We deliver medicines and samples to rural clinics, and we build and repair our field equipment in our own workshop. We need a delivery multirotor with a parachute, and a dock on which it lands, is centred and recharges with nobody there.

1. Payload 2.5 kg, in parcels up to 160 x 210 x 120 mm. The aircraft leaves the parcel, in its box, at an unattended site.
2. At least 12 minutes aloft with full payload on one battery.
3. Take-off mass at most 20 kg. Ready to fly, it fits a 1.5 m square, blades included. For the van it folds by hand, without tools.
4. If a drive fails, it comes down at 9 m/s or less. This must work with the main battery dead, and the rotors must stop.
5. It lands by itself within 150 mm of the dock's middle, turned by up to 10 degrees. The dock centres it and starts charging within 20 seconds. A full charge takes at most 2.5 hours.
6. The dock stands on a 1.4 m square slab, with its landing surface 600 to 800 mm above the ground. Four people carry it, so at most 100 kg.
7. Supply: 230 V, 900 W. Anyone at the front or back can stop the dock's motion.
8. Another supplier will add a two-leaf folding roof. It rides on size 15 profile guides along two opposite sides, with four carriages a side. The inner carriages move 370 mm outward. Each side's drive must pull with 40 N.
9. Outdoor use in rain and dust. An inspector must see into the cabinet from two sides without opening it.
10. Propellers and complete rotor drives are changed on site with hand tools.
11. 50 sets a year, at a cost of at most 15,000 euros a set.

---

**What the loads come to**

The aircraft with battery and box adds up to 15.5 kg, so it takes off at 18 kg, or 177 N. Hovering takes 44 N a rotor. For control and gusts I want 80 N each, which is 320 / 177 = 1.8 times the weight. For the canopy's opening I allow 212 N at each of four eyes, 848 N in all.

**Four rotors and a parachute**

Six rotors could survive a dead drive. With the same 597 mm discs and 133 mm between them, they need arms 730 mm long and span about 2 m, which breaks the 1.5 m limit. They also need half as many drives again. Four rotors sit 516 mm from the middle and sweep 1,327 mm across. Safety then rests on the parachute.

**Two plates carry the arms**

At full thrust each arm brings 80 N x 393 mm = 31 N m to its root block. A single 2 mm plate, bent across the block's 40 mm width, would see 1,180 MPa. Two 2 mm plates of 7075, 60 mm apart, take the moment as a push and a pull of about 0.5 kN. Blocks and webs join them, and I don't count on the hull for strength.

The arm is a 30 x 1.5 mm tube of 6061. At its socket it sees 80 x 233 / 912 = 20 MPa. Carbon would save about 34 g an arm, under 1% of the aircraft in all, so the cost aim decides for aluminium.

**Folding without cutting the leads**

Each arm turns on a 6 mm pin set 14 mm to one side, which leaves a 13 mm bore in the middle for the leads. A sleeve with an M48 x 1 thread draws the arm's collar onto the fork. A loose locking pin would need no thread, but it can be lost and leaves play. The sleeve stays captive on the arm. The propellers are turned in line before folding.

**Rotor drives**

I estimate 2.4 N m for 80 N at 4,800 rpm, so the shaft power is 2.4 x 503 = 1.2 kW against the motor's 1.5 kW limit. The hover needs 1.3 N m at 3,550 rpm, about 480 W against 700 W continuous. With 85% efficiency, and some 35 W for the electronics, the aircraft draws 52 A from the 44.4 V, 16 Ah pack.

Stator and magnets are a bought set. We turn the carrier, bell and shaft ourselves, so the workshop can renew bearings. The controller sits in the same housing, which clamps to the arm and comes off whole. Blades fold on 8 mm shoulder screws held in double shear.

**Getting the canopy out**

Gas or powder charges need replacing and complicate transport. A steel spring does not. It pushes with 272 N when set and 100 N after 74 mm, which gives (272 + 100) / 2 x 0.074 = 14 J. The pod opens above the rotor discs. A catch holds the spring, and a servo swings it away. The trigger has its own cell and opens the motors' run line. The opening load passes from the eyes through a 7075 base plate, four studs and the posts under them into the upper plate.

**Letting go of the box**

A winch adds mass and can snag. Here the aircraft lands, two servos turn fingers from under ledges inside the box, and the box drops 18 mm. Each finger's hub hangs by the horn's rim on the latch frame, so the servo carries no weight.

**Catching a landing 150 mm off**

A funnel deep enough for 150 mm would lift the landing surface and widen the dock. I use two pairs of closing bars on a flat deck. Open, they leave 236 mm sideways and about 224 mm fore and aft. Turned by 10 degrees, the aircraft still has about 200 and 190 mm.

Sliding 18 kg at a friction of 0.6 takes 106 N, and each bar is rated at 150 N. A belt on a 20 mm pulley would ask 1.5 N m of a motor when both bars press. A Tr8 screw with 4 mm lead asks about 0.24 N m at 40% efficiency, and the steppers give 0.5 near standstill, where both bars press. Each motor turns a left-hand and a right-hand screw, so opposite bars always mirror each other. The upper and lower pairs cross with 4 mm between them.

The upper bars carry brass strips that meet spring leaves on the skids. Charging starts only when the bars have closed, which keeps the supply within 900 W.

**A dock four people can lift**

The frame is welded from steel tube 30 mm wide, and has four handles. Deck and floor are 3 mm 5052. In steel of the same thickness those two sheets alone would add about 39 kg and break the limit. Two walls have doors, the other two have windows.

For the roof, a plain stepper of 0.5 N m would pull only 22 N on the 28-tooth pulley. A geared one at 1.2 N m pulls 54 N. Each guide is placed by two round holes in the deck's skirt, and eight slots take up its pitch error.

**Processes at 50 sets**

Hull, box, the pod's shells and most small brackets are printed in nylon powder, which needs no tools. The hull's arm stubs have slotted screw holes, because shells shrink unevenly. Plates and panels are cut by laser, and the deck is folded. The arms' joints are turned or milled.

Blades and the foam skid pads are the exceptions, and are moulded. There are 200 blades of each hand a year, in glass-filled nylon for repeatable shape and balance. Their two moulds weigh on the cost aim.

**Leads, assembly and service**

Two power leads and a signal lead run inside each arm, with two loose turns for the fold. On the dock each lead from above passes the deck in its own grommet and enters a sealed control box.

The dock is built from frame and floor to walls. The guides are bolted to the deck before it goes on, because their nuts lie behind the skirt. Changing a guide therefore means lifting the deck. The bar motors' hoods go on after the mounts' screws, whose heads lie partly under them. The aircraft grows from the lower plate outward, and propellers and box come last. The battery slides out behind a door with four screws.

**Check against the brief**

1. Parcel: met by size. Between the ledges, the lid's snap arms and its cups there are 183 x 242 x 137 mm. Payload: with the 2.5 kg aboard the rotors give 320 N against 177 N by calculation. Lift and release are to be tested.
2. Endurance: 710 Wh x 0.8 / 2.31 kW = 14.8 minutes by calculation, to be tested.
3. Mass: 18 kg by adding up pieces, to be weighed. Span: met, 1,327 mm. Folding by hand: met as drawn, and to be shown again once the sleeves have their catches.
4. Descent: about 7.8 m/s with 6 m2 and a drag coefficient of 0.8, to be tested. The trigger's own cell and the run line are provided. The line cuts the drive, but no brake is shown, so how long the rotors run on must be worked out, and tested with the main battery dead too.
5. Capture room: met, about 190 mm at 10 degrees against 150. Landing accuracy: to be tested. Centring should take about 12 s with the pairs in turn, and charging 1.6 hours at 10 A plus the tail. Both are to be tested.
6. Slab: met, 1,232 x 1,184 mm over all. Deck height: met, 700 mm. Dock mass: about 80 kg by adding up pieces, to be weighed. The set comes to about 95 kg against my own budget of 85. That miss stays open: 10 kg must come out, first of the dock's frame and sheets.
7. Supply: met by calculation. Charging takes about 560 W at 90% efficiency and the 24 V units under 400 W, and charging and centring never coincide. Stop buttons at front and back: met.
8. Roof guides: met, one MGN15 at the front and one at the back, with four carriages each. Roof travel and pull: met, 370 mm and, by calculation, 54 N.
9. Windows on two sides: met. Rain and dust: not shown yet, and to be tested. The bar motors and roof motors would stand open until the roof comes, so each has a printed hood over its top, sides and rear. A bar motor's hood is screwed to the mount. A roof motor's is set in silicone on the motor, because the motor slides in 8 mm slots when the belt is tightened. Both kinds are open below, and the test must show that spray and dust stay out. The box lid has openings for the fingers, so the parcel travels in a sealed bag.
10. Changes on site: met. Four screws free a propeller. A drive needs its cover, clamp and key screw undone and its leads unplugged.
11. Cost: not costed. Before release the parts list must be priced for 50 sets and added up against the 15,000 euros. Aluminium tubes, printed shells and stock steppers serve it.

Three weak spots remain. Full thrust puts 22 N m on the folding joint, and whether a hand-tight sleeve keeps it shut must be tested. An arm that opens in flight brings the aircraft down, so before any flight the joint must have passed that test, and each sleeve also needs a spring catch that stops it from unscrewing and is released by hand. That need is missed so far. A hand-tight sleeve stops at any angle, and its wall is only 1.5 mm thick over the thread, so the catch's notches, its seat and the spring's force have to be worked out. A centring bar bows by about 8 mm at 150 N, so if the bars stopped where straight ones would touch, one contact might stay open. The controller therefore closes each bar 4 mm further. The two then press with 150 N in all, and as friction takes up to 106 N, the weaker one still presses with (150 - 106) / 2 = 22 N. That leaves out the pair that closes first, which grips the skids and adds friction, so the controller must back it off while the second pair closes. The rotors stop at any angle, so the roof must clear 1,327 mm or someone folds the blades. With nobody at the dock only the first will do, so the roof's supplier gets that width, for both directions. The open leaves must also clear the blades of an aircraft that lands 150 mm off and turned by 10 degrees, which reach 516 x cos 35° + 299 + 150 = 872 mm to each side. The inner carriages stop 48 + 370 = 418 mm out, so how the open leaves pass under or beyond the blades has still to be worked out with the supplier. The model still lacks the sleeves' spring catches and a roof with these clearances.

design.py (build123d, millimetres) builds the pieces and their assembly, and ends with product, the parts list, where each made piece names the folder of its shop programs. Its other words: bodies: what moves as one, the first standing still; joins: how the copies of a body hold; joints: a tree, each at 0 in the pose drawn; stops: copies that meet at the end of a range; couples: gears, screws, belts and cables; followers: pushed along until they touch; springs: their two ends; cables: drawn only; order: each copy with the way it comes from, and how far; show: about six seconds of the product at work; bends: pressed aside as the other moves; carries: the load of its use; yearly: how many are made in a year; spec: the ratings, loads, sizes and flows of such a product; drives: what moves each axis; tools: tool points with their payload; balances: it walks, flies, swims or balances. Part 1 of 5:

FILE: design.py
"""Cargo quadcopter with parachute pod, standing on its centring dock. The nose points to -y; heights count from the deck."""

import functools
import math

from build123d import *


# Threads
PITCH = {2: 0.4, 2.5: 0.45, 3: 0.5, 4: 0.7, 5: 0.8, 6: 1}
CLEAR = {2: 2.4, 2.5: 2.9, 3: 3.4, 4: 4.5, 5: 5.5, 6: 6.6}
PILOT = {2.9: 2.3, 4.2: 3.3}  # for tapping screws
CLINCH_HOLE, STUD_HOLE = 5.4, 4  # for an M4 clinch nut and an M4 clinch stud

PLATE_T, BELLY, FRAME_H = 2, 211, 60
FLOOR = BELLY + PLATE_T
SHELF = FLOOR + FRAME_H + PLATE_T
SHELF_PLAN = (107, -150, 132, 26)  # half width, front, rear, corner radius
POST_D, POST_THREAD = 8, 10
WEB_X, WEB_Y, WEB_L, WEB_T, WEB_STEP, WEB_HOLE = 85, 10, 32, 8, 24, 16  # webs lead each leg's moment into both plates
LEG_SCREWS = [(WEB_X + i * WEB_STEP / 2, j * WEB_Y) for i in (-1, 1) for j in (-1, 1)]
SMALL_PORT, LARGE_PORT, THICK_PORT = 14, 24, 10  # cable holes, each with a grommet
BELLY_PORTS = [(0, -159, LARGE_PORT), (-84, -118, SMALL_PORT), (84, 118, SMALL_PORT)]
SHELF_PORTS = [(0, -128, LARGE_PORT), (-84, -44, SMALL_PORT), (84, -44, SMALL_PORT)]

WALL = 2
FLANK = [(FLOOR, 111, -177, 144, 38), (236, 115, -181, 151, 40), (260, 116, -182, 153, 40), (284, 114, -180, 150, 40)]
CROWN = [FLANK[-1], (298, 112, -165, 147, 40), (310, 108, -141, 143, 40), (320, 102, -110, 138, 40), (327, 94, -78, 131, 38), (330, 82, -50, 120, 34)]
ROOF = CROWN[-1][0]
SEAM, SEAM_RISE, SEAM_TOP, SEAM_GAP = 305, -106, (-156, 320), 0.6
MOUTH, UPSTAND, MOUTH_PLAY = (100, -121, 135, 31), (1.5, 3), 0.8  # half width, front, rear, corner radius
SEAL_OUT, SEAL_W, SEAL_T, SEAL_GROOVE = 2.8, 4, 3, 1.5  # a sponge strip round the mouth, squeezed by 30%
SCOOP_AT, SCOOP, SCOOP_SLOPE = (0, -168, 300), (62, 22, 7), 39
BROW_END, BROW_MIDDLE, BROW_D = (76, -162, 295), (0, -178.5, 283), 8  # the rounded lip under the dish; its ends run out in the skin
STUB_D, STUB_FLARE, STUB_BORE, STUB_END, STUB_SCREW, STUB_SLOT = 53, 58, 48.5, 214, 203, 2
KNOB_AT, KNOB_SEAT, KNOB_BOSS, KNOB_D, KNOB_STEM = (45, -114), 317, 8, 26, 15
DOOR_Y, DOOR_W, DOOR_TOP, DOOR_T = 155, 156, 279, 3
DOOR_SCREWS = [(x, z) for x in (-72, 72) for z in (224, 268)]
SWITCH_AT, SWITCH_D, SWITCH_WALL = (40, 290), 12, 12
GPS_AT, GPS_FOOT, GPS_PAD, GPS_T, GPS_STUD, GPS_SCREWS = (160, -60), 304, 117, 5, 14, [(-9, 290), (9, 290)]
HARNESS_AT, HARNESS_D = (-98, 54), 12  # M12 socket of the pod's harness

# Battery and avionics
PACK_W, PACK_H, PACK_FRONT, PACK_REAR, TRAY_T, SOCKET_BOSS = 126, 55, -120, 138, 1.5, 10
FOAM, FOAM_GAP, FOAM_Z = (100, 14, 5), 3.5, 224  # the door's pad, squeezed by 30%
TRAY_PEG_D, TRAY_PEGS, TRAY_HOOPS = 5, [(0, -104), (0, 124)], (-104, 0, 120)
GRIP_W, GRIP_Z, GRIP_OUT, GRIP_IN = 96, (40, 52), 15, 12  # the pack's handle, and the hollow for the fingers behind it
BOARD_AT, BOARD_SIZE, BOARD_T, BOARD_LIFT = (0, -70), (124, 68), 2, 6
BOARD_HOLES = [(x, y) for x in (-57, 57) for y in (-29, 29)]
BOARD_PLUGS = {"plus 1": (-17, -26), "plus 2": (-17, -12.5), "minus 1": (17, -26), "minus 2": (17, -12.5), "arm 1": (50, 6), "arm 2": (-50, 6), "arm 3": (-50, -6), "arm 4": (50, -6),
               "bus 1": (55, 17), "bus 2": (-55, 17), "bus 3": (-55, -17), "bus 4": (55, -17), "charge 1": (42, -18), "charge 2": (-42, -18),
               "autopilot": (5, 29), "computer": (-25, 29), "catch": (-13, 29), "receiver": (-35, 29), "latch 2": (-46, 29), "switch": (35, 29), "latch 1": (46, 29), "radio": (-44, -29), "gimbal": (-31, -29), "camera": (31, -29)}

# Arms: stations along the arm from the middle of the aircraft
ARM_H, ARM_TURNS = 249, (45, 135, 225, 315)
ROOT, HINGE, FAIRING_SCREW, FAIRING_END, ROTOR = 123, 226, 260, 432, 516
ROOT_L, ROOT_W, ROOT_CORNER, ROOT_WAY, ROOT_WAY_D = 34, 40, 7.5, -26, 12
ROOT_SCREWS = [(x, y) for x in (-9, 9) for y in (-13, 13)]
ROOT_PORT, ROOT_PORT_D, ROOT_RECESS, ROOT_BOLT, ROOT_THREAD = -3, 13, (19, 2), 11, 8
DOWEL_D, DOWEL_DEPTH, ROOT_DOWELS = 3, 6.5, [(0, -15), (0, 15)]
TUBE_D, TUBE_WALL, TUBE_START, TUBE_END = 30, 1.5, 246, 478
SCREW_ANGLES = (35, 145, 215, 325)
PIN_D, PIN_L, PIN_Y, TONGUE_T, TONGUE_R, LUG, SLOT = 6, 30, 14, 16, 8, 11, 8.3
DISC, DISC_SEAT = (12.5, 6.2, 0.7, 1), (13, 0.7)  # a disc spring brakes the fold: 600 N, about 1.5 N m
FORK_NECK, FORK_BORE, FORK_COLLAR, LEAD_BORE = 34, 22, 30, 13
THREAD_D, THREAD_P, THREAD_L, SOCKET_D, SOCKET_END = 48, 1, 6.5, 38, 57  # M48 x 1
PILOT_D, TONGUE_COLLAR, FLANGE_BORE = 46.8, 3, 44.6  # the sleeve is a union nut: its flange draws the tongue's collar onto the fork
PLUG_X, PLUG_D, PLUG_L, PLUG_PROUD = 2, 6, 4, 0.6  # rubber plugs keep the sleeve from shaking loose
SLEEVE_D, SLEEVE_L, SLEEVE_TRAVEL, FOLD = 51, 28, 27, 93
FAIRING_D, FAIRING_TIP = 44, 36

# Rotor drives: heights from the arm's axis
POT_D, POT_BOTTOM, POT_TOP, POT_WALL, POT_ROOF, SEAT, COVER_THREAD = 72, -18, 17, 3, 12, 16, 8
CLAMP_W, CLAMP_BACK, CLAMP_LIP, CLAMP_GAP, CLAMP_SEAT = 46, 30, 9, 0.5, 6
CLAMP_SCREWS = [(x, y) for x in (-76, -67, -48) for y in (-19.5, 19.5)]
CLAMP_KEY = -62  # a set screw reaches into the tube and keeps the thrust upright
LAMP_X, LAMP_W, LAMP_Z, COVER_T, COVER_PCD = 42, 26, -7, 1.5, 63
MOTOR_PCD, PHASE_PORT, PHASE_D, POT_PORT, LAMP_PORT, CLAMP_R = 36, (-24, 0), 10, 18, 4, 7
CARRIER_D, CARRIER_HUB, STATOR_BORE, STATOR_D, STATOR_Z, STACK, SLOTS = 62, 44, 26, 60, 25, 15, 24
AIR_GAP, MAGNET_T, YOKE_D, POLES = 0.4, 2, 67, 28
BEARING, BEARING_SPAN, BEARING_LIP = (8, 19, 6), 17, 16.5  # 698
BELL_D, BELL_RIM, BELL_ROOF, BELL_TOP, VENTS, VENT_D, VENT_R = 70, 20.5, 44, 49, 6, 13, 24
SHAFT_HEAD, SHAFT_THREAD, HUB_PCD = (12, 3), 9, 20
HUB_W, HUB_T, HUB_GAP, HUB_PILLAR, HUB_PLATE_T, PIVOT = 26, 8, 8, 22, 2.5, 24
PIVOT_D, PIVOT_L, PIVOT_SEAT, PIVOT_THREAD, PIVOT_HEAD = 8, 14, 4, (6, 8), (13, 2.5)  # a shoulder screw, borne by hub and plate: 1.6 kN in double shear
BLADE_ROOT, BLADE_T, BLADE_SHANK, BLADE_EDGE, BLADE_FOLD = 20, 6, 22, 0.9, 102
# Blade: station from its pivot, chord, thickness, pitch angle, camber in % of the chord
BLADE = [(12, 18, 5, 2, 0), (35, 27, 5.6, 11, 2.5), (60, 46, 5.4, 20, 4.5), (90, 54, 5, 17, 4.5), (125, 52, 4.4, 13.5, 4.5), (165, 45, 3.7, 10.5, 4.5), (205, 37, 3, 9, 4.5), (240, 29, 2.5, 7.5, 4.5), (262, 20, 2.1, 7, 4.5), (274.5, 9, 1.6, 7, 4.5)]
ROTOR_TURNS = (134, 132, 67, 60)

# Parachute pod: heights from the lid
POD_Y, POD_D, POD_H = 20, 178, 112
NECK_D, NECK_H, GASKET_T, GASKET_GAP, CUP_TOP, BAND_T = 124, 22, 2, 1.6, 60, 4
# The packed pod twists off four studs, and the lid then lifts
POD_SQUARE, POD_TWIST, POD_POST_D, STUD_D, STUD_THREAD, STUD_HEAD, LOCK_Z, LOCK_LUG = 70, 14, 14, 5, (4, 8), (9, 2.5), 12, 4
BASE_D, BASE_Z, BASE_T, BASE_SEAL, LID_PORT, NECK_FLOOR = 120.4, 1, 3, (5, 1.5), 80, 8
POD_PCD, POD_TURN, EYE_SEAT, EYE_W, EYE_T, EYE_REACH = 112, 22, 1.5, 12, 3, 9
# Ejector: 272 N when set, 100 N at the end of its stroke; 14 J throw cap and canopy 2.5 m
SPRING_D, SPRING_WIRE, SPRING_COILS, SPRING_FREE, SPRING_TOP = 28, 3, 19.5, 205, 96
PISTON_D, PISTON_Z, PISTON_T, PISTON_POST, PISTON_TOP, BRIDLE_TURN, BRIDLE_R, CANOPY_TOP = 154, 35, (2, 4), 35, 107, 100, 68, 98
GUIDE_D, GUIDE_TOP, GUIDE_LIP, STEM_D, STEM_HEAD, STEM_COLLAR, STEM_THREAD, BUFFER = 20, 94, 4, 7, 14, 3, 10, (12, 8)
CATCH_AT, CATCH_PLAY, CATCH_T, CATCH_SWING, TRIGGER_X, HARNESS_Z = (25, -10), 0.2, 5, 70, -32, 14

# Landing gear
TRACK, SKID_H, SKID_D, SKID_L, SKID_PORT, LEG_D, LEG_LEAN = 186, 18, 20, 408, 8, 25, 14
LEG_START, LEG_END, BARREL_D, BARREL_R, BARREL_START, BARREL_END, BARREL_PORT, FLANGE_T = 13, 214, 32, 12, 174, 220, 10, 7
TEE_L, TEE_H, TEE_BOLT, LEG_BOLT = 92, 56, 42, 186
PAD_D, PAD_START, PAD_L, PAD_RIBS = 36, 52, 142, 7
SOLE = 13  # tees and end blocks reach so far under the skid's axis, which leaves the pads 5 mm to give
END_Y, END_T, END_W, END_TOP = 196, 20, 46, 46
SKID_PINS, SKID_PIN_HOLE = (-END_Y - 4, 0, END_Y + 4), 3.2  # pins clock tee and end blocks, and are set in the same epoxy as the tube
# Contact leaf: height above the deck, width, thickness, foot, arm, tip, angle, bend radius, depth of its recess
CONTACT_H, LEAF_W, LEAF_T, LEAF_FOOT, LEAF_ARM, LEAF_TIP, LEAF_ANGLE, LEAF_R, LEAF_RECESS = 35, 10, 0.5, 11, 22, 6, 14, 2, 3
LEAF_SCREW, LEAF_GAP = -14, 0.8  # the strips are drawn so far from the end blocks; once pressed against them, each leaf gives 2.8 mm and presses with 8 N

# Cargo box and latch
BOX_W, BOX_L, BOX_BOTTOM, BOX_TOP, BOX_R, BOX_LID_T = 200, 250, 18, 170, 6, 2
LATCH_H, LATCH_T, LATCH_AT = 173, 3, (77, 76)
ISOLATORS = [(x, y) for x in (-84, 84) for y in (-36, 36)]
JOURNAL_D, FINGER_TOP, FINGER_T, FINGER_L, FINGER_HEEL, FINGER_TIP, FINGER_PLAY = 20, 167, 3, 20, 11, 6, 3.5
LEDGE, LEDGE_RAMP, OVER_TRAVEL = (-19, 20), (-9, -2, 1.8), 1.5  # the fingers draw up a box that is held 1.8 mm low
LEDGE_RIB_T, LEDGE_RIB_L = 3, 40
SNAP_W, SNAP_L, SNAP_T, SNAP_BARB = 16, 14, 1.8, 0.6  # two arms keep the lid on the box with 50 N
SERVO, SERVO_EARS, SERVO_SHAFT, SADDLE_H = (20, 40, 24), 48, 10, 9
HORN_D, HORN_T, HORN_DROP, HORN_PCD = 24, 3, 5, 14  # the servo's round 25T horn, with four M3
CONES = [(-50, -108), (50, 108)]  # they meet the lid 3 mm before the fingers do
CONE_D, CONE_TIP, CONE_L, CONE_TAPER, CONE_THREAD = 16, 8, 12, 8, 8.2

# Nose tray, gimbal and antennas
NOSE_H, NOSE_T = 186, 3
DAMPERS = [(s * x, y) for s in (-1, 1) for x, y in ((30, -166), (66, -146))]
GIMBAL_AT, GIMBAL_SCREWS = (0, -213, 130), (-19, 19)
LANDING_CAMERA_AT = (42, -189)  # 64 mm ahead of the box, it sees 22 degrees aft
PADDLE_AT, PADDLE_LEAN, PADDLE_SWING = (44, -215), 42, 10
WHIP_AT, WHIP_LEAN, WHIP_SWING = (92, -165), 36, -9
STUB_ANTENNA_AT, SMA_HOLE = (-46, -178), 6.5

# Dock cabinet
DECK = 700
DECK_HALF, DECK_T, SKIRT, HATCH, HATCH_R = 560, 3, 55, (260, 310), 10
HATCH_SCREWS, HATCH_ROW, HATCH_WALL = (-100, 100), 147, 3
JOINT_GAP, SHEET_HOLE = 2, 5.5  # sealed gap round hatch and doors; holes that let the sheets float on the welded frame
FRAME_HALF, FRAME_TUBE, FRAME_WALL, BEAM_H, SILL = 552.5, 30, 1.5, 80, 50
POST_XY = FRAME_HALF - FRAME_TUBE / 2
RAIL_L = 2 * (FRAME_HALF - FRAME_TUBE)
RAIL_HOLES = (-390, -130, 130, 390)
PANEL_T, PANEL_TOP, SCREW_ROW, SCREW_STEP = 2, DECK - 45, DECK - 68, 154
POST_HOLES, POST_ACCESS = (130, 270), 11
OPENING, OPENING_TOP, OPENING_BOTTOM, OPENING_CORNER, BEZEL = 470, 547, 150, (108, 54), 20
STRAP_X, STRAP_W, STRAP_STEP = 317, 24, 16
CLIP_X, CLIP_W, CLIP_T, CLIP_REACH, PANE_INSET = 330, 16, 8, 22, 5
HANDLE_TOP, HANDLE_L, HANDLE_OUT = 570, 220, 55
STOP_AT, STOP_D, PUCK_AT, PUCK_STUD = (-496, 440), 22.5, (496, 440), 12
# The sealed control box and the units on its plate (x, y, length, width, height)
CASE, CASE_WALL, CASE_FEET, CASE_TOP, CASE_COVER, CASE_BOSS, UNIT_PLATE = (600, 400), 3.5, 15, 160, 25, 8, (570, 350, 2)
CASE_EARS, CASE_CORNERS = ([(i * x, j * y) for i in (-1, 1) for j in (-1, 1)] for x, y in ((312, 160), (288, 188)))
CASE_BOSSES = [(x, y) for x in (-260, 0, 260) for y in (-165, 165)]
GLAND_ROW, GLAND_Z = range(-225, 226, 50), 135
UNITS = {"Dock supply": (-140, 85, 215, 115, 30), "Charger": (130, 85, 250, 130, 60), "Breaker": (-252, -75, 36, 75, 85), "Contactor": (-181, -75, 45, 75, 85), "Dock controller": (-54, -75, 150, 90, 60),
         "Roof driver": (110, -75, 118, 76, 34), "Dock radio": (234, -75, 70, 80, 30)}
INLET_AT, EARTH_AT, EARTH_BAR, EARTH_WAYS = (-450, 450), (-380, -380), (130, 8, 10), range(-42, 43, 12)
PANEL_STUD, DOOR_STUD, DECK_STUD = (-300, 115), (-250, 200), (-400, -400)  # for the earth leads

# Centring bars
SCREW_Y, SCREW_H, SCREW_D, SCREW_LEAD, SCREW_START, SCREW_END = 518, 27, 8, 4, 44.5, 497
BAR_AT, BAR_HOME, BAR_IN, BAR_W, BAR_H, BAR_RISE, BAR_END = 380, 455, 68, 20, 12, 8, 17
NUT_BLOCK, NUT_BLOCK_OUT, NUT_BLOCK_IN, BAR_BOLT, NUT_PCD = (28, 32), 14, 38, 29, 16
STEPPER, STEPPER_L, STEPPER_HOLES, STEPPER_CAP, MOUNT_T, MOUNT_W, MOUNT_FOOT = 42, 48, 31, 9, 6, 52, 5.5  # NEMA 17
MOUNT_ROW, MOUNT_SCREWS = 30, (-8, 14)  # the row toward the middle is used: the frame lies under the other
COUPLING_D, COUPLING_START, COUPLING_L, COUPLING_SCREWS, COUPLING_BORES = 16, 32, 22, (6, 17), (5.02, 8.02)
PILLOW_AT, PILLOW_HOLES, RISER_T, RISER = 485, 42, 12, (469, 548)  # KP08
RISER_SCREWS, SENSOR_AT, SENSOR_FOOT, COLLAR_SCREW = [(481, 481), (506, 506)], (530, 536), 10, -9.2
FLAG_OUT, FLAG_H = 21, 10  # a rib on the nut block, which the corner's sensor sees past the pillow block
CHAIN_R = 18
BUFFER_H, MOTOR_PORT, SENSOR_PORT, CHARGE_PORT, ROOF_PORT = 20, (42, 485), (505, 460), (505, 261), (505, 435)
MOTOR_LEAD, THIN_LEAD = 5, 3.5  # each has a grommet of its own, which grips it

# Roof belts
ROOF_H, GUIDE_L, GUIDE_STEP, GUIDE_HOLES = -26, 1110, 40, 28  # MGN15
GUIDE_SLOT_L = 5  # the skirt's two middle holes place the rail, and slots take up its error of pitch
GUIDE_NUT, GUIDE_WASHER = (5.5, 2.4), (7, 0.5)  # across, high: M3, as ISO 4032 and ISO 7089
CARRIAGES, CARRIAGE_L = (-533, -48, 48, 533), 42
ROOF_MOTOR_X, IDLER_X, BELT_Y, BELT_W, BELT_T, PULLEY_D = -595, 585, 578, 10, 1.7, 43.4
BELT_PITCH, TOOTH_D, TOOTH_H, CLAMP_TEETH = 5, 3, 2.1, 6  # HTD 5M
BELT_TAKE_UP = 8  # the motor slides in slots to tension the belt
ROOF_SENSOR_AT = (530, 4.5)  # on the riser's side; it sees the upper clamp 6 mm before the end of its travel
ROOF_STEPPER, ROOF_STEPPER_L, ROOF_STEPPER_HOLES, ROOF_PILOT, BRACKET_T = 42, 76, 31, 22.5, 3  # NEMA 17 with its gearbox
BRACKET_SCREWS = [(y, z) for y in (490, 515) for z in (-14, 14)]
CLAMP_X, ROOF_TRAVEL, TIES = 165, 370, (-136, -124, -112, -72, -60, -48)

LEAD_IN = 0.5
CUT, KEEP = Mode.SUBTRACT, Mode.INTERSECT
UP, DOWN = (0, 0, 1), (0, 0, -1)
SIDES = (-1, 1)


def polar(radius, angle):
    return radius * math.cos(math.radians(angle)), radius * math.sin(math.radians(angle))


def ring(diameter, count=4, start=45):
    return [polar(diameter / 2, start + k * 360 / count) for k in range(count)]


def square(side):
    return [(x * side / 2, y * side / 2) for x in SIDES for y in SIDES]


def rod(d, start, end, mode=Mode.ADD):
    """A cylinder from point to point."""
    way = Vector(end) - Vector(start)
    with Locations(Plane(start, z_dir=way)):
        Cylinder(d / 2, way.length, align=(Align.CENTER, Align.CENTER, Align.MIN), mode=mode)


def holes(d, spots, low, high):
    """Upright holes."""
    with Locations(*[(x, y, (low + high) / 2) for x, y in spots]):
        Cylinder(d / 2, abs(high - low), mode=CUT)


def tapped(d, mouth, way, depth):
    """A blind thread; its core hole runs three pitches further."""
    mouth, way = Vector(mouth), Vector(way).normalized()
    rod(d, mouth, mouth + way * depth, CUT)
    rod(d - PITCH[d], mouth, mouth + way * (depth + 3 * PITCH[d]), CUT)


def lead_in(d, mouth, way):
    """Chamfers the mouth of a bore."""
    with Locations(Plane(mouth, z_dir=way)):
        Cone(d / 2 + LEAD_IN, d / 2, LEAD_IN, align=(Align.CENTER, Align.CENTER, Align.MIN), mode=CUT)


def block(xs, ys, zs, r=0, mode=Mode.ADD):
    """A box between limits, with upright corners of radius r."""
    with BuildSketch(Plane.XY.offset(min(zs))) as base:
        with Locations((sum(xs) / 2, sum(ys) / 2)):
            size = abs(xs[1] - xs[0]), abs(ys[1] - ys[0])
            RectangleRounded(*size, r) if r else Rectangle(*size)
    extrude(base.sketch, abs(zs[1] - zs[0]), mode=mode)


def both(half):
    return -half, half


def outline(points, plane=Plane.XY):
    """A closed outline; a point with a third number is rounded to that radius."""
    with BuildSketch(plane) as shape:
        Polygon(*[p[:2] for p in points], align=None)
        for p in points:
            if len(p) > 2:
                fillet(shape.vertices().sort_by_distance((*p[:2], 0))[0], p[2])
    return shape.sketch


def prism(points, plane, low, high, mode=Mode.ADD):
    extrude(outline(points, plane.offset(low)), high - low, dir=plane.z_dir, mode=mode)


def turned(profile, axis=Axis.Z, mode=Mode.ADD):
    """Revolves points (radius, place along the axis) about z or x."""
    if axis == Axis.Z:
        revolve(outline(profile, Plane.XZ), axis, mode=mode)
    else:
        revolve(outline([(p[1], p[0], *p[2:]) for p in profile]), axis, mode=mode)


def radial(x, radius, angle):
    """A point round the x axis."""
    return Vector(x, *polar(radius, angle))


# ---------------------------------------------------------------- hull and centre frame

def plan(height, half, front, rear, r):
    with BuildSketch(Plane.XY.offset(height)) as level:
        with Locations((0, (front + rear) / 2)):
            RectangleRounded(2 * half, rear - front, r)
    return level.sketch


@functools.cache
def skin(wall=0):
    """The fuselage's outer body, or the room that a wall leaves in it."""
    def inset(row):
        height, half, front, rear, r = row
        drop = wall * min(max(height - FLANK[-1][0], 0) / 26, 1) + (height == FLOOR and wall > 0)
        return plan(height - drop, half - wall, front + wall, rear - wall, r - wall)

    with BuildPart() as body:
        loft([inset(row) for row in FLANK])
        loft([inset(row) for row in CROWN])
    return body.part


@functools.cache
def scoop(wall=0):
    """The dish in the nose."""
    with BuildPart() as dish:
        with BuildSketch() as half:
            Ellipse(SCOOP[0] + wall, SCOOP[1] + wall)
            split(bisect_by=Plane.XZ)
        revolve(half.sketch, Axis.X)
        scale(by=(1, 1, (SCOOP[2] + wall) / (SCOOP[1] + wall)))
    return Pos(SCOOP_AT) * Rot(SCOOP_SLOPE, 0, 0) * dish.part


def nose_brow():
    x, y, z = BROW_END
    way = Edge.make_three_point_arc((-x, y, z), BROW_MIDDLE, BROW_END)
    with BuildPart() as brow:
        with BuildSketch(Plane(way @ 0, z_dir=way % 0)):
            Circle(BROW_D / 2)
        sweep(path=way)
    return brow.part


def above_seam(lift, mode):
    prism([(170, SEAM + lift), (SEAM_RISE, SEAM + lift), (SEAM_TOP[0], SEAM_TOP[1] + lift), (SEAM_TOP[0], 340), (170, 340)], Plane.YZ, -130, 130, mode)


def seam_band(inner, outer, low, high):
    """A band that follows the seam: between two distances from the mouth, and two heights over the seam."""
    half, front, rear, r = MOUTH
    with BuildPart() as band:
        for out, mode in ((outer, Mode.ADD), (inner, CUT)):
            extrude(plan(SEAM - 10, half + out, front - out, rear + out, r + out), 35, mode=mode)
        above_seam(low, KEEP)
        above_seam(high, CUT)
    return band.part


def make_stub():
    with BuildPart() as stub:
        turned([(0, ROOT), (STUB_FLARE / 2, ROOT), (STUB_FLARE / 2, 138), (STUB_D / 2, 176, 200), (STUB_D / 2, STUB_END - 1), (STUB_D / 2 - 1, STUB_END), (0, STUB_END)], Axis.X)
        for angle in SCREW_ANGLES:
            for d, floor in ((7, STUB_D / 2 - 0.5), (CLEAR[3], STUB_BORE / 2 - 2)):  # slots take up the shell's shrinkage
                with BuildSketch(Plane(radial(STUB_SCREW, floor, angle), x_dir=(1, 0, 0), z_dir=radial(0, 1, angle))):
                    SlotCenterToCenter(STUB_SLOT, d)
                extrude(amount=10, mode=CUT)
    return stub.part


def make_hull():
    room = skin(WALL) - scoop(WALL) - seam_band(0, 30, -2 * SEAL_GROOVE, 1)
    dish, stub, upstand, groove = scoop(), make_stub(), seam_band(0, UPSTAND[0], -1, UPSTAND[1]), seam_band(SEAL_OUT - 0.2, SEAL_OUT + SEAL_W + 0.2, -SEAL_GROOVE, 1)
    brow = nose_brow()
    with BuildPart() as hull:
        add(skin())
        add(dish, mode=CUT)
        add(brow)
        for turn in ARM_TURNS:
            add(Pos(0, 0, ARM_H) * Rot(0, 0, turn) * stub)
        block(both(DOOR_W / 2), (136, DOOR_Y), (FLOOR, SWITCH_AT[1] + 10))  # seat of the battery door
        for side in SIDES:
            block((side * 108, side * GPS_PAD), (GPS_AT[1] - 15, GPS_AT[1] + 15), (283, GPS_FOOT - 1))
        add(room, mode=CUT)
        above_seam(0, CUT)
        add(upstand)
        add(groove, mode=CUT)
        for turn in ARM_TURNS:
            rod(STUB_BORE, (*polar(ROOT - 10, turn), ARM_H), (*polar(STUB_END + 1, turn), ARM_H), CUT)
        block(both(PACK_W / 2 + 3), (130, DOOR_Y + 1), (FLOOR - 1, FLOOR + FRAME_H - 1), mode=CUT)
        for x, z in DOOR_SCREWS:
            rod(9, (x, DOOR_Y - 9, z), (x, DOOR_Y, z))
            rod(4, (x, DOOR_Y - 7, z), (x, DOOR_Y, z), CUT)
        rod(SWITCH_D + 7, (SWITCH_AT[0], DOOR_Y - SWITCH_WALL, SWITCH_AT[1]), (SWITCH_AT[0], DOOR_Y, SWITCH_AT[1]))
        rod(SWITCH_D + 0.5, (SWITCH_AT[0], 140, SWITCH_AT[1]), (SWITCH_AT[0], DOOR_Y, SWITCH_AT[1]), CUT)
        for side in SIDES:
            for y, z in GPS_SCREWS:
                rod(9, (side * (GPS_PAD - 7), GPS_AT[1] + y, z), (side * GPS_PAD, GPS_AT[1] + y, z))
                rod(4, (side * (GPS_PAD - 8), GPS_AT[1] + y, z), (side * GPS_PAD, GPS_AT[1] + y, z), CUT)
            rod(5, (side * 105, GPS_AT[1], 292), (side * GPS_PAD, GPS_AT[1], 292), CUT)  # aerial lead
            rod(6, (side * 105, 0, 250), (side * 120, 0, 250), CUT)  # charging lead
    return hull.part


def make_lid_seal():
    return seam_band(SEAL_OUT, SEAL_OUT + SEAL_W, -SEAL_GROOVE, SEAL_T - SEAL_GROOVE)


def make_lid():
    room = skin(WALL) - seam_band(UPSTAND[0] + MOUTH_PLAY, 30, 0, SEAM_GAP + WALL)
    knobs = [(side * KNOB_AT[0], KNOB_AT[1]) for side in SIDES]
    with BuildPart() as lid:
        add(skin())
        above_seam(SEAM_GAP, KEEP)
        add(room, mode=CUT)
        for x, y in knobs:
            rod(KNOB_D + 5, (x, y, KNOB_SEAT - 4), (x, y, KNOB_SEAT))
            rod(12, (x, y, KNOB_SEAT - KNOB_BOSS), (x, y, KNOB_SEAT))
        holes(KNOB_D + 1, knobs, KNOB_SEAT, ROOF)
        holes(CLEAR[4], knobs, SEAM, ROOF + 1)
        holes(STUD_HEAD[0] + 0.8, POD_POSTS, SEAM, ROOF + 1)
        holes(LID_PORT, [(0, POD_Y)], SEAM, ROOF + 1)
        lug = POD_Y + NECK_D / 2 + 0.4  # for the screw that locks the pod's bayonet
        prism([(-9, ROOF - 1), (9, ROOF - 1), (5, ROOF + LOCK_Z + 5, 4), (-5, ROOF + LOCK_Z + 5, 4)], Plane.XZ, -lug - LOCK_LUG, -lug)
        rod(CLEAR[3], (0, lug, ROOF + LOCK_Z), (0, lug + LOCK_LUG, ROOF + LOCK_Z), CUT)
    return lid.part


def make_battery_door():
    with BuildPart() as door:
        prism([(x * DOOR_W / 2, z, 5) for x, z in ((-1, FLOOR + 2), (1, FLOOR + 2), (1, DOOR_TOP), (-1, DOOR_TOP))], Plane.XZ, -DOOR_T, 0)
        face = PACK_REAR + FOAM_GAP - DOOR_Y
        block(both(FOAM[0] / 2), (face, face + WALL), (FOAM_Z - FOAM[1] / 2, FOAM_Z + FOAM[1] / 2))  # its foam pad holds the pack on the socket
        for z in both(FOAM[1] / 2 - 1):
            block(both(FOAM[0] / 2), (face, 0), (FOAM_Z + z - 1, FOAM_Z + z + 1))
        block(both(25), (DOOR_T, DOOR_T + 5), (DOOR_TOP - 14, DOOR_TOP - 11), 2)
        for x, z in DOOR_SCREWS:
            rod(CLEAR[3], (x, 0, z), (x, DOOR_T, z), CUT)
    return door.part


def make_battery_pad():
    with BuildPart() as pad:
        block(both(FOAM[0] / 2), both(FOAM[1] / 2), (0, FOAM[2]), 4)
    return pad.part


def make_battery_tray():
    half = PACK_W / 2 + 0.4
    with BuildPart() as tray:
        block(both(half + TRAY_T), (PACK_FRONT - 4, PACK_REAR), (0, 14))
        block(both(half), (PACK_FRONT, PACK_REAR), (TRAY_T, 14), mode=CUT)
        block(both(34), (PACK_FRONT - 4, PACK_FRONT), (0, 40))
        block(both(16.3), (PACK_FRONT - 4, PACK_FRONT), (17.7, 32.3), mode=CUT)
        for y in (-58, 10, 78):
            block(both(48), (y - 28, y + 28), (0, TRAY_T), 8, CUT)
        for x, y in TRAY_PEGS:
            rod(TRAY_PEG_D, (x, y, -PLATE_T), (x, y, 0))
        roof = TRAY_T + PACK_H + 0.5  # lips lie between the pack and the upper plate, and let it slide
        for side in SIDES:
            for y in TRAY_HOOPS:
                block((side * half, side * (half + TRAY_T)), (y - 12, y + 12), (0, roof))
                prism([(y - 12, roof), (y + 8, roof), (y + 12, roof + 1.5), (y + 12, FRAME_H - 0.3), (y - 12, FRAME_H - 0.3)], Plane.YZ, *sorted((side * (half - 9), side * (half + TRAY_T))))
            rod(9, (side * 23, PACK_FRONT - SOCKET_BOSS, 25), (side * 23, PACK_FRONT, 25))
            rod(PILOT[2.9], (side * 23, PACK_FRONT - SOCKET_BOSS, 25), (side * 23, PACK_FRONT, 25), CUT)
    return tray.part


def on_arms(spots):
    """Spots given about a root block, on all four arms."""
    return [tuple(Vector(ROOT + x, y).rotate(Axis.Z, turn))[:2] for turn in ARM_TURNS for x, y in spots]


WEB_SCREWS = [(side * x, y) for side in SIDES for x, y in LEG_SCREWS]
POD_POSTS = [(x, y + POD_Y) for x, y in square(POD_SQUARE)]
KNOB_POSTS = [(side * KNOB_AT[0], KNOB_AT[1]) for side in SIDES]
STANDOFFS = [(BOARD_AT[0] + x, BOARD_AT[1] + y) for x, y in BOARD_HOLES]


def make_lower_plate():
    with BuildPart() as plate:
        extrude(plan(0, *FLANK[0][1:]), PLATE_T)
        holes(CLEAR[4], on_arms(ROOT_SCREWS) + WEB_SCREWS + ISOLATORS, 0, PLATE_T)
        holes(CLEAR[3], DAMPERS, 0, PLATE_T)
        holes(DOWEL_D + 0.04, on_arms(ROOT_DOWELS), 0, PLATE_T)
        holes(TRAY_PEG_D + 0.3, TRAY_PEGS, 0, PLATE_T)
        holes(HARNESS_D + 0.3, [HARNESS_AT], 0, PLATE_T)
        for x, y, d in BELLY_PORTS:
            holes(d, [(x, y)], 0, PLATE_T)
    return plate.part


def make_upper_plate():
    with BuildPart() as plate:
        extrude(plan(0, *SHELF_PLAN), PLATE_T)
        block(both(44), (BOARD_AT[1] - 22, BOARD_AT[1] + 30), (0, PLATE_T), 8, CUT)
        block(both(30), (82, 118), (0, PLATE_T), 8, CUT)
        holes(CLEAR[4], on_arms(ROOT_SCREWS) + WEB_SCREWS + POD_POSTS + KNOB_POSTS, 0, PLATE_T)
        holes(SMALL_PORT, on_arms([(ROOT_PORT, 0)]), 0, PLATE_T)
        holes(CLEAR[5], on_arms([(ROOT_BOLT, 0)]), 0, PLATE_T)
        holes(4.2, STANDOFFS, 0, PLATE_T)
        for x, y, d in SHELF_PORTS:
            holes(d, [(x, y)], 0, PLATE_T)
    return plate.part


def post(length, d):
    with BuildPart() as pillar:
        Cylinder(d / 2, length, align=(Align.CENTER, Align.CENTER, Align.MIN))
        chamfer(pillar.edges().filter_by(GeomType.CIRCLE), 0.3)
        tapped(4, (0, 0, 0), UP, POST_THREAD)
        tapped(4, (0, 0, length), DOWN, POST_THREAD)
    return pillar.part


POD_POST_L, KNOB_POST_L = ROOF - WALL - SHELF, KNOB_SEAT - KNOB_BOSS - SHELF


def make_frame_web():
    with BuildPart() as web:
        block(both(WEB_L / 2), both(WEB_T / 2), (0, FRAME_H))
        rod(WEB_HOLE, (0, -WEB_T, FRAME_H / 2), (0, WEB_T, FRAME_H / 2), CUT)
        for x in both(WEB_STEP / 2):
            tapped(4, (x, 0, 0), UP, POST_THREAD)
            tapped(4, (x, 0, FRAME_H), DOWN, POST_THREAD)
    return web.part


def make_pod_post():
    return post(POD_POST_L, POD_POST_D)


def make_knob_post():
    return post(KNOB_POST_L, POST_D)


KNOB_PROFILE = [(1.5, -KNOB_STEM), (2, 0.5 - KNOB_STEM), (2, 0), (KNOB_D / 2, 0), (KNOB_D / 2, 3), (7, 5), (6, 9), (5, 10)]


def make_lid_knob():
    with BuildPart() as knob:
        turned([(0, -KNOB_STEM), *KNOB_PROFILE, (0, KNOB_PROFILE[-1][1])])
    return knob.part


def make_power_board():
    with BuildPart() as board:
        block(both(BOARD_SIZE[0] / 2), both(BOARD_SIZE[1] / 2), (0, BOARD_T))
        holes(3.2, BOARD_HOLES, 0, BOARD_T)
    return board.part


def make_antenna_bracket():
    reach = GPS_AT[0] - GPS_PAD
    with BuildPart() as bracket:
        prism([(0, -14), (reach + 14, -14, 13), (reach + 14, 14, 13), (0, 14)], Plane.XY, -GPS_T, 0)
        block((0, GPS_T), both(14), (-20, 0))
        prism([(GPS_T, -GPS_T), (reach - 10, -GPS_T), (GPS_T, -9)], Plane.XZ, -1.5, 1.5)
        holes(SMA_HOLE, [(reach, 0)], -GPS_T, 0)
        rod(5, (0, 0, 292 - GPS_FOOT), (GPS_T, 0, 292 - GPS_FOOT), CUT)
        for y, z in GPS_SCREWS:
            rod(CLEAR[3], (0, y, z - GPS_FOOT), (GPS_T, y, z - GPS_FOOT), CUT)
    return bracket.part


# ---------------------------------------------------------------- arms

ROOT_BOTTOM, ROOT_TOP = FLOOR - ARM_H, FLOOR + FRAME_H - ARM_H
FORK_START, FORK_SHOULDER = ROOT - ROOT_L / 2 - HINGE, ROOT + ROOT_L / 2 - HINGE
SLEEVE_END = LUG + 2 * TONGUE_COLLAR
SLEEVE_START = SLEEVE_END - SLEEVE_L
THREAD_END = SLEEVE_START + THREAD_L


def make_root_block():
    with BuildPart() as root:
        block(both(ROOT_L / 2), both(ROOT_W / 2), (ROOT_BOTTOM, ROOT_TOP))
        chamfer(root.edges().filter_by(Axis.Z), ROOT_CORNER)
        rod(TUBE_D, (-ROOT_L, 0, 0), (ROOT_L, 0, 0), CUT)
        lead_in(TUBE_D, (ROOT_L / 2, 0, 0), (-1, 0, 0))
        rod(ROOT_WAY_D, (-ROOT_L, 0, ROOT_WAY), (ROOT_L, 0, ROOT_WAY), CUT)
        holes(ROOT_PORT_D, [(ROOT_PORT, 0)], 0, ROOT_TOP)
        holes(ROOT_RECESS[0], [(ROOT_PORT, 0)], ROOT_TOP - ROOT_RECESS[1], ROOT_TOP)
        holes(5.1, [(ROOT_BOLT, 0)], 0, ROOT_TOP)
        holes(DOWEL_D, ROOT_DOWELS, ROOT_BOTTOM, ROOT_BOTTOM + DOWEL_DEPTH)
        holes(DOWEL_D - 0.2, ROOT_DOWELS, ROOT_BOTTOM, ROOT_BOTTOM + DOWEL_DEPTH + 1)
        for x, y in ROOT_SCREWS:
            tapped(4, (x, y, ROOT_TOP), DOWN, ROOT_THREAD)
            tapped(4, (x, y, ROOT_BOTTOM), UP, ROOT_THREAD)
    return root.part


# Spigot for the root block, neck, collar under the hull's stub, thread and pilot for the sleeve
FORK_PROFILE = [(TUBE_D / 2 - 0.52, FORK_START), (TUBE_D / 2 - 0.02, FORK_START + 0.5), (TUBE_D / 2 - 0.02, FORK_SHOULDER), (FORK_NECK / 2, FORK_SHOULDER), (FORK_NECK / 2, -FORK_COLLAR - 7),
                (THREAD_D / 2, -FORK_COLLAR), (THREAD_D / 2, THREAD_END), (PILOT_D / 2, THREAD_END + 0.6), (PILOT_D / 2, LUG - 0.5), (PILOT_D / 2 - 0.5, LUG)]
FORK_FLOOR, PLUG_FLOOR = -20, PILOT_D / 2 + PLUG_PROUD - PLUG_L


def make_arm_fork():
    with BuildPart() as fork:
        turned([(FORK_BORE / 2, FORK_START), *FORK_PROFILE, (LEAD_BORE / 2, LUG), (LEAD_BORE / 2, FORK_FLOOR), (FORK_BORE / 2, FORK_FLOOR)], Axis.X)
        block((-SLOT, LUG), both(THREAD_D), both(TONGUE_T / 2), mode=CUT)
        prism([(FORK_START, -30), (LUG, -30), (LUG, PIN_Y + LUG, LUG + 1), (FORK_START, PIN_Y + LUG)], Plane.XY, -30, 30, KEEP)
        holes(PIN_D, [(0, PIN_Y)], -30, 30)
        for side in SIDES:
            holes(PLUG_D + 0.1, [(PLUG_X, 0)], side * PLUG_FLOOR, side * THREAD_D)
            with Locations(Plane((PLUG_X, 0, side * PLUG_FLOOR), z_dir=(0, 0, -side))):
                Cone(PLUG_D / 2 + 0.05, 0, 0.3 * PLUG_D, align=(Align.CENTER, Align.CENTER, Align.MIN), mode=CUT)
        holes(ROOT_PORT_D, [(ROOT + ROOT_PORT - HINGE, 0)], 0, TUBE_D)
        holes(5, [(ROOT + ROOT_BOLT - HINGE, 0)], 0, TUBE_D)
        for angle in SCREW_ANGLES:
            rod(3, radial(STUB_SCREW - HINGE, 5, angle), radial(STUB_SCREW - HINGE, STUB_BORE, angle), CUT)
    return fork.part


TONGUE_D, FLANK_Z = 2 * (PIN_Y + TONGUE_R - 0.2), TONGUE_T / 2 - 0.05
TONGUE_PROFILE = [(TONGUE_D / 2, -TONGUE_R), (TONGUE_D / 2, LUG), (PILOT_D / 2, LUG), (PILOT_D / 2, LUG + TONGUE_COLLAR), (FAIRING_D / 2, LUG + TONGUE_COLLAR), (FAIRING_D / 2, SLEEVE_END),
                  (SOCKET_D / 2, SLEEVE_END), (SOCKET_D / 2, SOCKET_END - 0.5), (SOCKET_D / 2 - 0.5, SOCKET_END)]
TONGUE_BORE = [(TUBE_D / 2 + 0.55, SOCKET_END), (TUBE_D / 2 + 0.05, SOCKET_END - 0.5), (TUBE_D / 2 + 0.05, TUBE_START - HINGE), (LEAD_BORE / 2, TUBE_START - HINGE)]


def make_arm_tongue():
    with BuildPart() as tongue:
        turned([(LEAD_BORE / 2, -TONGUE_R), *TONGUE_PROFILE, *TONGUE_BORE], Axis.X)
        for side in SIDES:
            block((-TONGUE_R, LUG), both(THREAD_D / 2), (side * FLANK_Z, side * THREAD_D), mode=CUT)
        with BuildSketch(Plane.XY.offset(-TONGUE_T)) as heel:  # rounded about the pin
            with Locations((-TONGUE_R, PIN_Y + TONGUE_R)):
                Rectangle(2 * TONGUE_R, 2 * TONGUE_R)
            with Locations((0, PIN_Y)):
                Circle(TONGUE_R, mode=CUT)
        extrude(heel.sketch, 2 * TONGUE_T, mode=CUT)
        holes(PIN_D + 0.04, [(0, PIN_Y)], -TONGUE_T, TONGUE_T)
        holes(DISC_SEAT[0], [(0, PIN_Y)], FLANK_Z - DISC_SEAT[1], FLANK_Z)
        for angle in SCREW_ANGLES:
            rod(3, radial(FAIRING_SCREW - HINGE, 10, angle), radial(FAIRING_SCREW - HINGE, SOCKET_D, angle), CUT)
    return tongue.part


SLEEVE_THREAD, SLEEVE_FLANGE = THREAD_L + 2 * THREAD_P, SLEEVE_L - TONGUE_COLLAR
SLEEVE_BORE = [(FLANGE_BORE / 2, SLEEVE_L), (FLANGE_BORE / 2, SLEEVE_FLANGE), (PILOT_D / 2 + 0.05, SLEEVE_FLANGE), (PILOT_D / 2 + 0.05, SLEEVE_THREAD)]


def make_lock_sleeve():
    outer = SLEEVE_D / 2
    with BuildPart() as sleeve:
        turned([(outer - 0.5, 0), (outer, 0.5), (outer, SLEEVE_L - 0.5), (outer - 0.5, SLEEVE_L), *SLEEVE_BORE, (THREAD_D / 2, SLEEVE_THREAD), (THREAD_D / 2, 0)], Axis.X)
    return sleeve.part


def make_arm_tube():
    with BuildPart() as tube:
        rod(TUBE_D, (0, 0, 0), (TUBE_END - TUBE_START, 0, 0))
        rod(TUBE_D - 2 * TUBE_WALL, (0, 0, 0), (TUBE_END - TUBE_START, 0, 0), CUT)
        for angle in SCREW_ANGLES:
            rod(3.1, radial(FAIRING_SCREW - TUBE_START, 10, angle), radial(FAIRING_SCREW - TUBE_START, TUBE_D, angle), CUT)
        holes(4.1, [(ROTOR + CLAMP_KEY - TUBE_START, 0)], -TUBE_D, 0)
    return tube.part


FAIRING_SEAT = FAIRING_D / 2 - 0.4


def make_arm_fairing():
    start, end, screw = SLEEVE_END + 0.3, FAIRING_END - HINGE - 0.3, FAIRING_SCREW - HINGE
    root, tip, socket, tube = FAIRING_D / 2, FAIRING_TIP / 2, SOCKET_D / 2 + 0.15, TUBE_D / 2 + 0.2
    with BuildPart() as fairing:
        turned([(socket, start), (root, start), (root, 105, 2400), (tip, end, 1), (tube, end), (tube, end - 8), (tip - 1.2, end - 12), (root - 1.8, 105), (root - 1.6, SOCKET_END + 4), (socket, SOCKET_END)], Axis.X)
        for angle in SCREW_ANGLES:
            rod(CLEAR[3], radial(screw, 10, angle), radial(screw, FAIRING_D, angle), CUT)
            rod(6.8, radial(screw, FAIRING_SEAT, angle), radial(screw, FAIRING_D, angle), CUT)
            with Locations(Plane(radial(screw, FAIRING_SEAT - 0.85, angle), z_dir=radial(0, 1, angle))):
                Cone(CLEAR[3] / 2, 3.4, 1.7, mode=CUT)
    return fairing.part


# ---------------------------------------------------------------- rotor drives

CLAMP_START, CLAMP_END = FAIRING_END - ROTOR, TUBE_END - ROTOR


def pot_plan():
    """Round pot, clamp and lamp nose."""
    with BuildSketch() as pot:
        Circle(POT_D / 2)
        with Locations((CLAMP_START / 2, 0)):
            Rectangle(-CLAMP_START, CLAMP_W)
        with Locations((LAMP_X / 2, 0)):
            Rectangle(LAMP_X, LAMP_W)
        fillet([v for v in pot.vertices() if abs(math.hypot(v.X, v.Y) - POT_D / 2) < 0.01 and abs(v.Y) > 1], 7)
    return pot.sketch


def bay_plan():  # the controller's bay
    with BuildSketch() as bay:
        Circle(POT_D / 2 - POT_WALL)
        with Locations(*ring(COVER_PCD)):
            Circle(4.2, mode=CUT)
        fillet([v for v in bay.vertices() if abs(v.Y) > 1 and math.hypot(v.X, v.Y) > POT_D / 2 - POT_WALL - 0.01], 5.5)
    return bay.sketch

def make_motor_housing():
    with BuildPart() as housing:
        extrude(Pos(0, 0, POT_BOTTOM) * pot_plan(), POT_TOP - POT_BOTTOM)
        extrude(Pos(0, 0, POT_BOTTOM) * bay_plan(), POT_ROOF - POT_BOTTOM, mode=CUT)
        block((CLAMP_START, CLAMP_END), both(CLAMP_W), (0, POT_TOP), mode=CUT)
        for side in SIDES:
            prism([(CLAMP_START - 8, side * CLAMP_BACK / 2), (CLAMP_END, side * CLAMP_BACK / 2, CLAMP_R), (CLAMP_END, side * CLAMP_W), (CLAMP_START - 8, side * CLAMP_W)], Plane.XY, POT_BOTTOM, -CLAMP_LIP, CUT)
        rod(TUBE_D, (CLAMP_START, 0, 0), (CLAMP_END, 0, 0), CUT)
        rod(POT_PORT, (CLAMP_END, 0, 0), (-25, 0, 0), CUT)
        rod(LAMP_PORT, (25, 0, LAMP_Z), (LAMP_X, 0, LAMP_Z), CUT)
        holes(CARRIER_D, [(0, 0)], SEAT, POT_TOP)
        holes(BEARING_LIP, [(0, 0)], POT_ROOF, SEAT)
        holes(PHASE_D, [PHASE_PORT], POT_ROOF, SEAT)
        holes(CLEAR[4], ring(MOTOR_PCD), POT_ROOF, SEAT)
        holes(3, CLAMP_SCREWS, -CLAMP_LIP, 0)
        holes(4, [(CLAMP_KEY, 0)], POT_BOTTOM, 0)
        for x, y in ring(COVER_PCD):
            tapped(3, (x, y, POT_BOTTOM), UP, COVER_THREAD)
    return housing.part


def make_clamp_cap():
    start, end = CLAMP_START, CLAMP_END - 0.3
    with BuildPart() as cap:
        with BuildSketch(Plane.YZ.offset(start)) as arch:
            Circle(-POT_BOTTOM)
            Rectangle(CLAMP_W, CLAMP_LIP)
            fillet([v for v in arch.vertices() if abs(v.Y) > 1 and abs(v.X) < CLAMP_W / 2 - 1], 5.2)
            Circle(TUBE_D / 2, mode=CUT)
            split(bisect_by=Plane.XZ.offset(-CLAMP_GAP), keep=Keep.BOTTOM)
        extrude(arch.sketch, end - start, dir=(1, 0, 0))
        holes(CLEAR[3], CLAMP_SCREWS, 0, POT_TOP)
        holes(CLAMP_SEAT, CLAMP_SCREWS, CLAMP_LIP / 2, POT_TOP)
    return cap.part


def make_controller_cover():
    with BuildPart() as cover:
        rod(POT_D, (0, 0, 0), (0, 0, COVER_T))
        holes(CLEAR[3], ring(COVER_PCD), 0, COVER_T)
    return cover.part


BEARING_TOP = SEAT + BEARING_SPAN + BEARING[2]
CARRIER_PROFILE = [(CARRIER_D / 2 - 0.33, SEAT), (CARRIER_D / 2 - 0.03, SEAT + 0.3), (CARRIER_D / 2 - 0.03, SEAT + 3), (CARRIER_HUB / 2, SEAT + 3), (CARRIER_HUB / 2, SEAT + 6), (STATOR_BORE / 2 + 2, SEAT + 6),
                   (STATOR_BORE / 2 + 2, STATOR_Z), (STATOR_BORE / 2 - 0.02, STATOR_Z), (STATOR_BORE / 2 - 0.02, BEARING_TOP + 1.5), (STATOR_BORE / 2 - 0.52, BEARING_TOP + 2)]
BEARING_SEAT = BEARING[1] - 0.01
CARRIER_BORE = [(BEARING_LIP / 2, BEARING_TOP + 2), (BEARING_LIP / 2, BEARING_TOP), (BEARING_SEAT / 2, BEARING_TOP), (BEARING_SEAT / 2, SEAT + 0.4), (BEARING_SEAT / 2 + 0.4, SEAT)]


def make_stator_carrier():
    with BuildPart() as carrier:
        turned(CARRIER_PROFILE + CARRIER_BORE)
        holes(4, ring(MOTOR_PCD), SEAT, STATOR_Z - 3)
        holes(PHASE_D, [PHASE_PORT], SEAT, STATOR_Z)
    return carrier.part


def bush(outer, inner, length):
    with BuildPart() as spacer:
        rod(outer, (0, 0, 0), (0, 0, length))
        rod(inner, (0, 0, 0), (0, 0, length), CUT)
    return spacer.part


SPACER = (BEARING[1] - 0.1, BEARING_LIP, BEARING_SPAN - BEARING[2])
COLLAR = (11, BEARING[0] + 0.1, BELL_ROOF - BEARING_TOP)
INNER_SPACER = (*COLLAR[:2], SPACER[2])


def make_bearing_spacer():
    return bush(*SPACER)


def make_inner_spacer():  # the shaft's screw clamps through it, and not through the balls
    return bush(*INNER_SPACER)


def make_shaft_collar():
    return bush(*COLLAR)


BELL_PROFILE = [(BELL_D / 2, BELL_RIM), (BELL_D / 2, BELL_TOP - 2), (BELL_D / 2 - 2, BELL_TOP)]
BELL_BORE = [(BEARING[0] / 2, BELL_TOP), (BEARING[0] / 2, BELL_ROOF), (YOKE_D / 2 - 1, BELL_ROOF), (YOKE_D / 2 - 1, STATOR_Z + STACK + 1), (YOKE_D / 2 + 0.03, STATOR_Z + STACK + 1), (YOKE_D / 2 + 0.03, BELL_RIM + 0.4), (YOKE_D / 2 + 0.43, BELL_RIM)]


def make_motor_bell():
    with BuildPart() as bell:
        turned(BELL_PROFILE + BELL_BORE)
        holes(VENT_D, ring(2 * VENT_R, VENTS, 0), BELL_ROOF, BELL_TOP)
        holes(3, ring(HUB_PCD), BELL_ROOF, BELL_TOP)
    return bell.part


# Journal for the bearings, seat pressed into the bell, head that pilots the hub
SHAFT_END = SEAT + 0.5
SHAFT_PROFILE = [(BEARING[0] / 2 - 0.3, SHAFT_END), (BEARING[0] / 2 - 0.005, SHAFT_END + 0.3), (BEARING[0] / 2 - 0.005, BELL_ROOF - 0.5), (BEARING[0] / 2 + 0.02, BELL_ROOF), (BEARING[0] / 2 + 0.02, BELL_TOP),
                 (SHAFT_HEAD[0] / 2 - 0.03, BELL_TOP), (SHAFT_HEAD[0] / 2 - 0.03, BELL_TOP + SHAFT_HEAD[1] - 0.4), (SHAFT_HEAD[0] / 2 - 0.43, BELL_TOP + SHAFT_HEAD[1])]


def make_motor_shaft():
    with BuildPart() as shaft:
        turned([(0, SHAFT_END), *SHAFT_PROFILE, (0, BELL_TOP + SHAFT_HEAD[1])])
        tapped(5, (0, 0, SHAFT_END), UP, SHAFT_THREAD)
    return shaft.part


PIVOTS = [(side * PIVOT, 0) for side in (1, -1)]


def make_rotor_hub():
    with BuildPart() as hub:
        with BuildSketch():
            SlotOverall(2 * PIVOT + BLADE_ROOT + 2, HUB_W)
        extrude(amount=HUB_T)
        block(both(HUB_PILLAR / 2), both(HUB_W / 2), (HUB_T, HUB_T + HUB_GAP))
        holes(SHAFT_HEAD[0], [(0, 0)], 0, HUB_T + HUB_GAP)
        lead_in(SHAFT_HEAD[0], (0, 0, 0), UP)
        holes(CLEAR[3], ring(HUB_PCD), 0, HUB_T + HUB_GAP)
        holes(PIVOT_THREAD[0], PIVOTS, 0, HUB_T)
        holes(PIVOT_D, PIVOTS, HUB_T - PIVOT_SEAT, HUB_T)
    return hub.part


def make_hub_plate():
    with BuildPart() as plate:
        with BuildSketch():
            SlotOverall(2 * PIVOT + BLADE_ROOT + 2, HUB_W)
        extrude(amount=HUB_PLATE_T)
        holes(CLEAR[3], ring(HUB_PCD), 0, HUB_PLATE_T)
        holes(PIVOT_D, PIVOTS, 0, HUB_PLATE_T)
    return plate.part


def aerofoil(row, hand):
    """Upper and lower side of a blade section, and the land at its trailing edge"""
    x, chord, thick, pitch, camber = row
    along, up = Vector(0, -hand, 0).rotate(Axis.X, hand * pitch), Vector(UP).rotate(Axis.X, hand * pitch)
    form = [(0, 0)] + [(s, BLADE_EDGE + t * (thick - BLADE_EDGE)) for s, t in ((0.07, 0.55), (0.33, 1), (0.7, 0.62), (0.92, 0.18), (1, 0))]
    sides = [Edge.make_spline([Vector(x, 0, 0) + along * (chord * (s - 0.5)) + up * (share * t + 4 * s * (1 - s) * camber / 100 * chord) for s, t in form], parameters=[0, 0.15, 0.39, 0.7, 0.92, 1]) for share in (0.58, -0.42)]
    return sides + [Edge.make_line(sides[0] @ 1, sides[1] @ 1)]


def blade_root():
    with BuildPart() as root:
        prism([(-BLADE_ROOT / 2, -BLADE_ROOT / 2, BLADE_ROOT / 2 - 0.1), (BLADE_SHANK, -BLADE_ROOT / 2, 3), (BLADE_SHANK, BLADE_ROOT / 2, 3), (-BLADE_ROOT / 2, BLADE_ROOT / 2, BLADE_ROOT / 2 - 0.1)], Plane.XY, -BLADE_T / 2, BLADE_T / 2)
        holes(PIVOT_D + 0.2, [(0, 0)], -BLADE_T, BLADE_T)
    return root.part


def blade_wing(hand):
    return Solid.make_loft([Wire(aerofoil(row, hand)) for row in BLADE])


def blade(hand):
    root = blade_root()
    with BuildPart() as wing:
        add(root)
        add(blade_wing(hand))
    return wing.part


def make_blade_ccw():
    return blade(1)


def make_blade_cw():
    return blade(-1)


# ---------------------------------------------------------------- parachute pod

CUP_BOTTOM, CAP_BOTTOM, POD_R, BASE_TOP = NECK_H + GASKET_GAP, CUP_TOP + BAND_T, POD_D / 2, BASE_Z + BASE_T
CUP_FLOOR, CATCH_TOP = CUP_BOTTOM + 3, BASE_TOP - CATCH_PLAY
CATCH_SERVO_Z, STROKE = CATCH_TOP + HORN_DROP, GUIDE_TOP - GUIDE_LIP - NECK_FLOOR - BUFFER[1]
SERVO_SCREWS = [(x, SERVO_SHAFT + side * SERVO_EARS / 2) for x in (-5, 5) for side in SIDES]
CATCH_SCREWS = [(CATCH_AT[0] + x, CATCH_AT[1] + y) for x, y in SERVO_SCREWS]
POD_SCREWS, STUD_R = ring(POD_PCD, 4, POD_TURN), POD_SQUARE / math.sqrt(2)


def stud_ways(width, low, high):
    """The arcs along which the studs pass as the pod is twisted."""
    with BuildSketch(Plane.XY.offset(low)) as ways:
        for k in range(4):
            SlotArc(Edge.make_circle(STUD_R, start_angle=45 + 90 * k, end_angle=45 + POD_TWIST + 90 * k), width)
    extrude(ways.sketch, high - low, dir=UP, mode=CUT)


def make_pod_base():  # leads the opening shock from the bridle's screws into the studs
    with BuildPart() as base:
        rod(BASE_D, (0, 0, 0), (0, 0, BASE_T))
        holes(LID_PORT, [(0, 0)], 0, BASE_T)
        holes(4, POD_SCREWS, 0, BASE_T)
        stud_ways(STUD_D + 0.4, 0, BASE_T)
        holes(STUD_HEAD[0] + 0.6, ring(2 * STUD_R, 4, 45 + POD_TWIST), 0, BASE_T)
    return base.part


def make_base_seal():  # squeezed by a third, it holds the lid on its posts and the base against the studs' heads
    return bush(BASE_D, BASE_D - 2 * BASE_SEAL[0], BASE_SEAL[1])
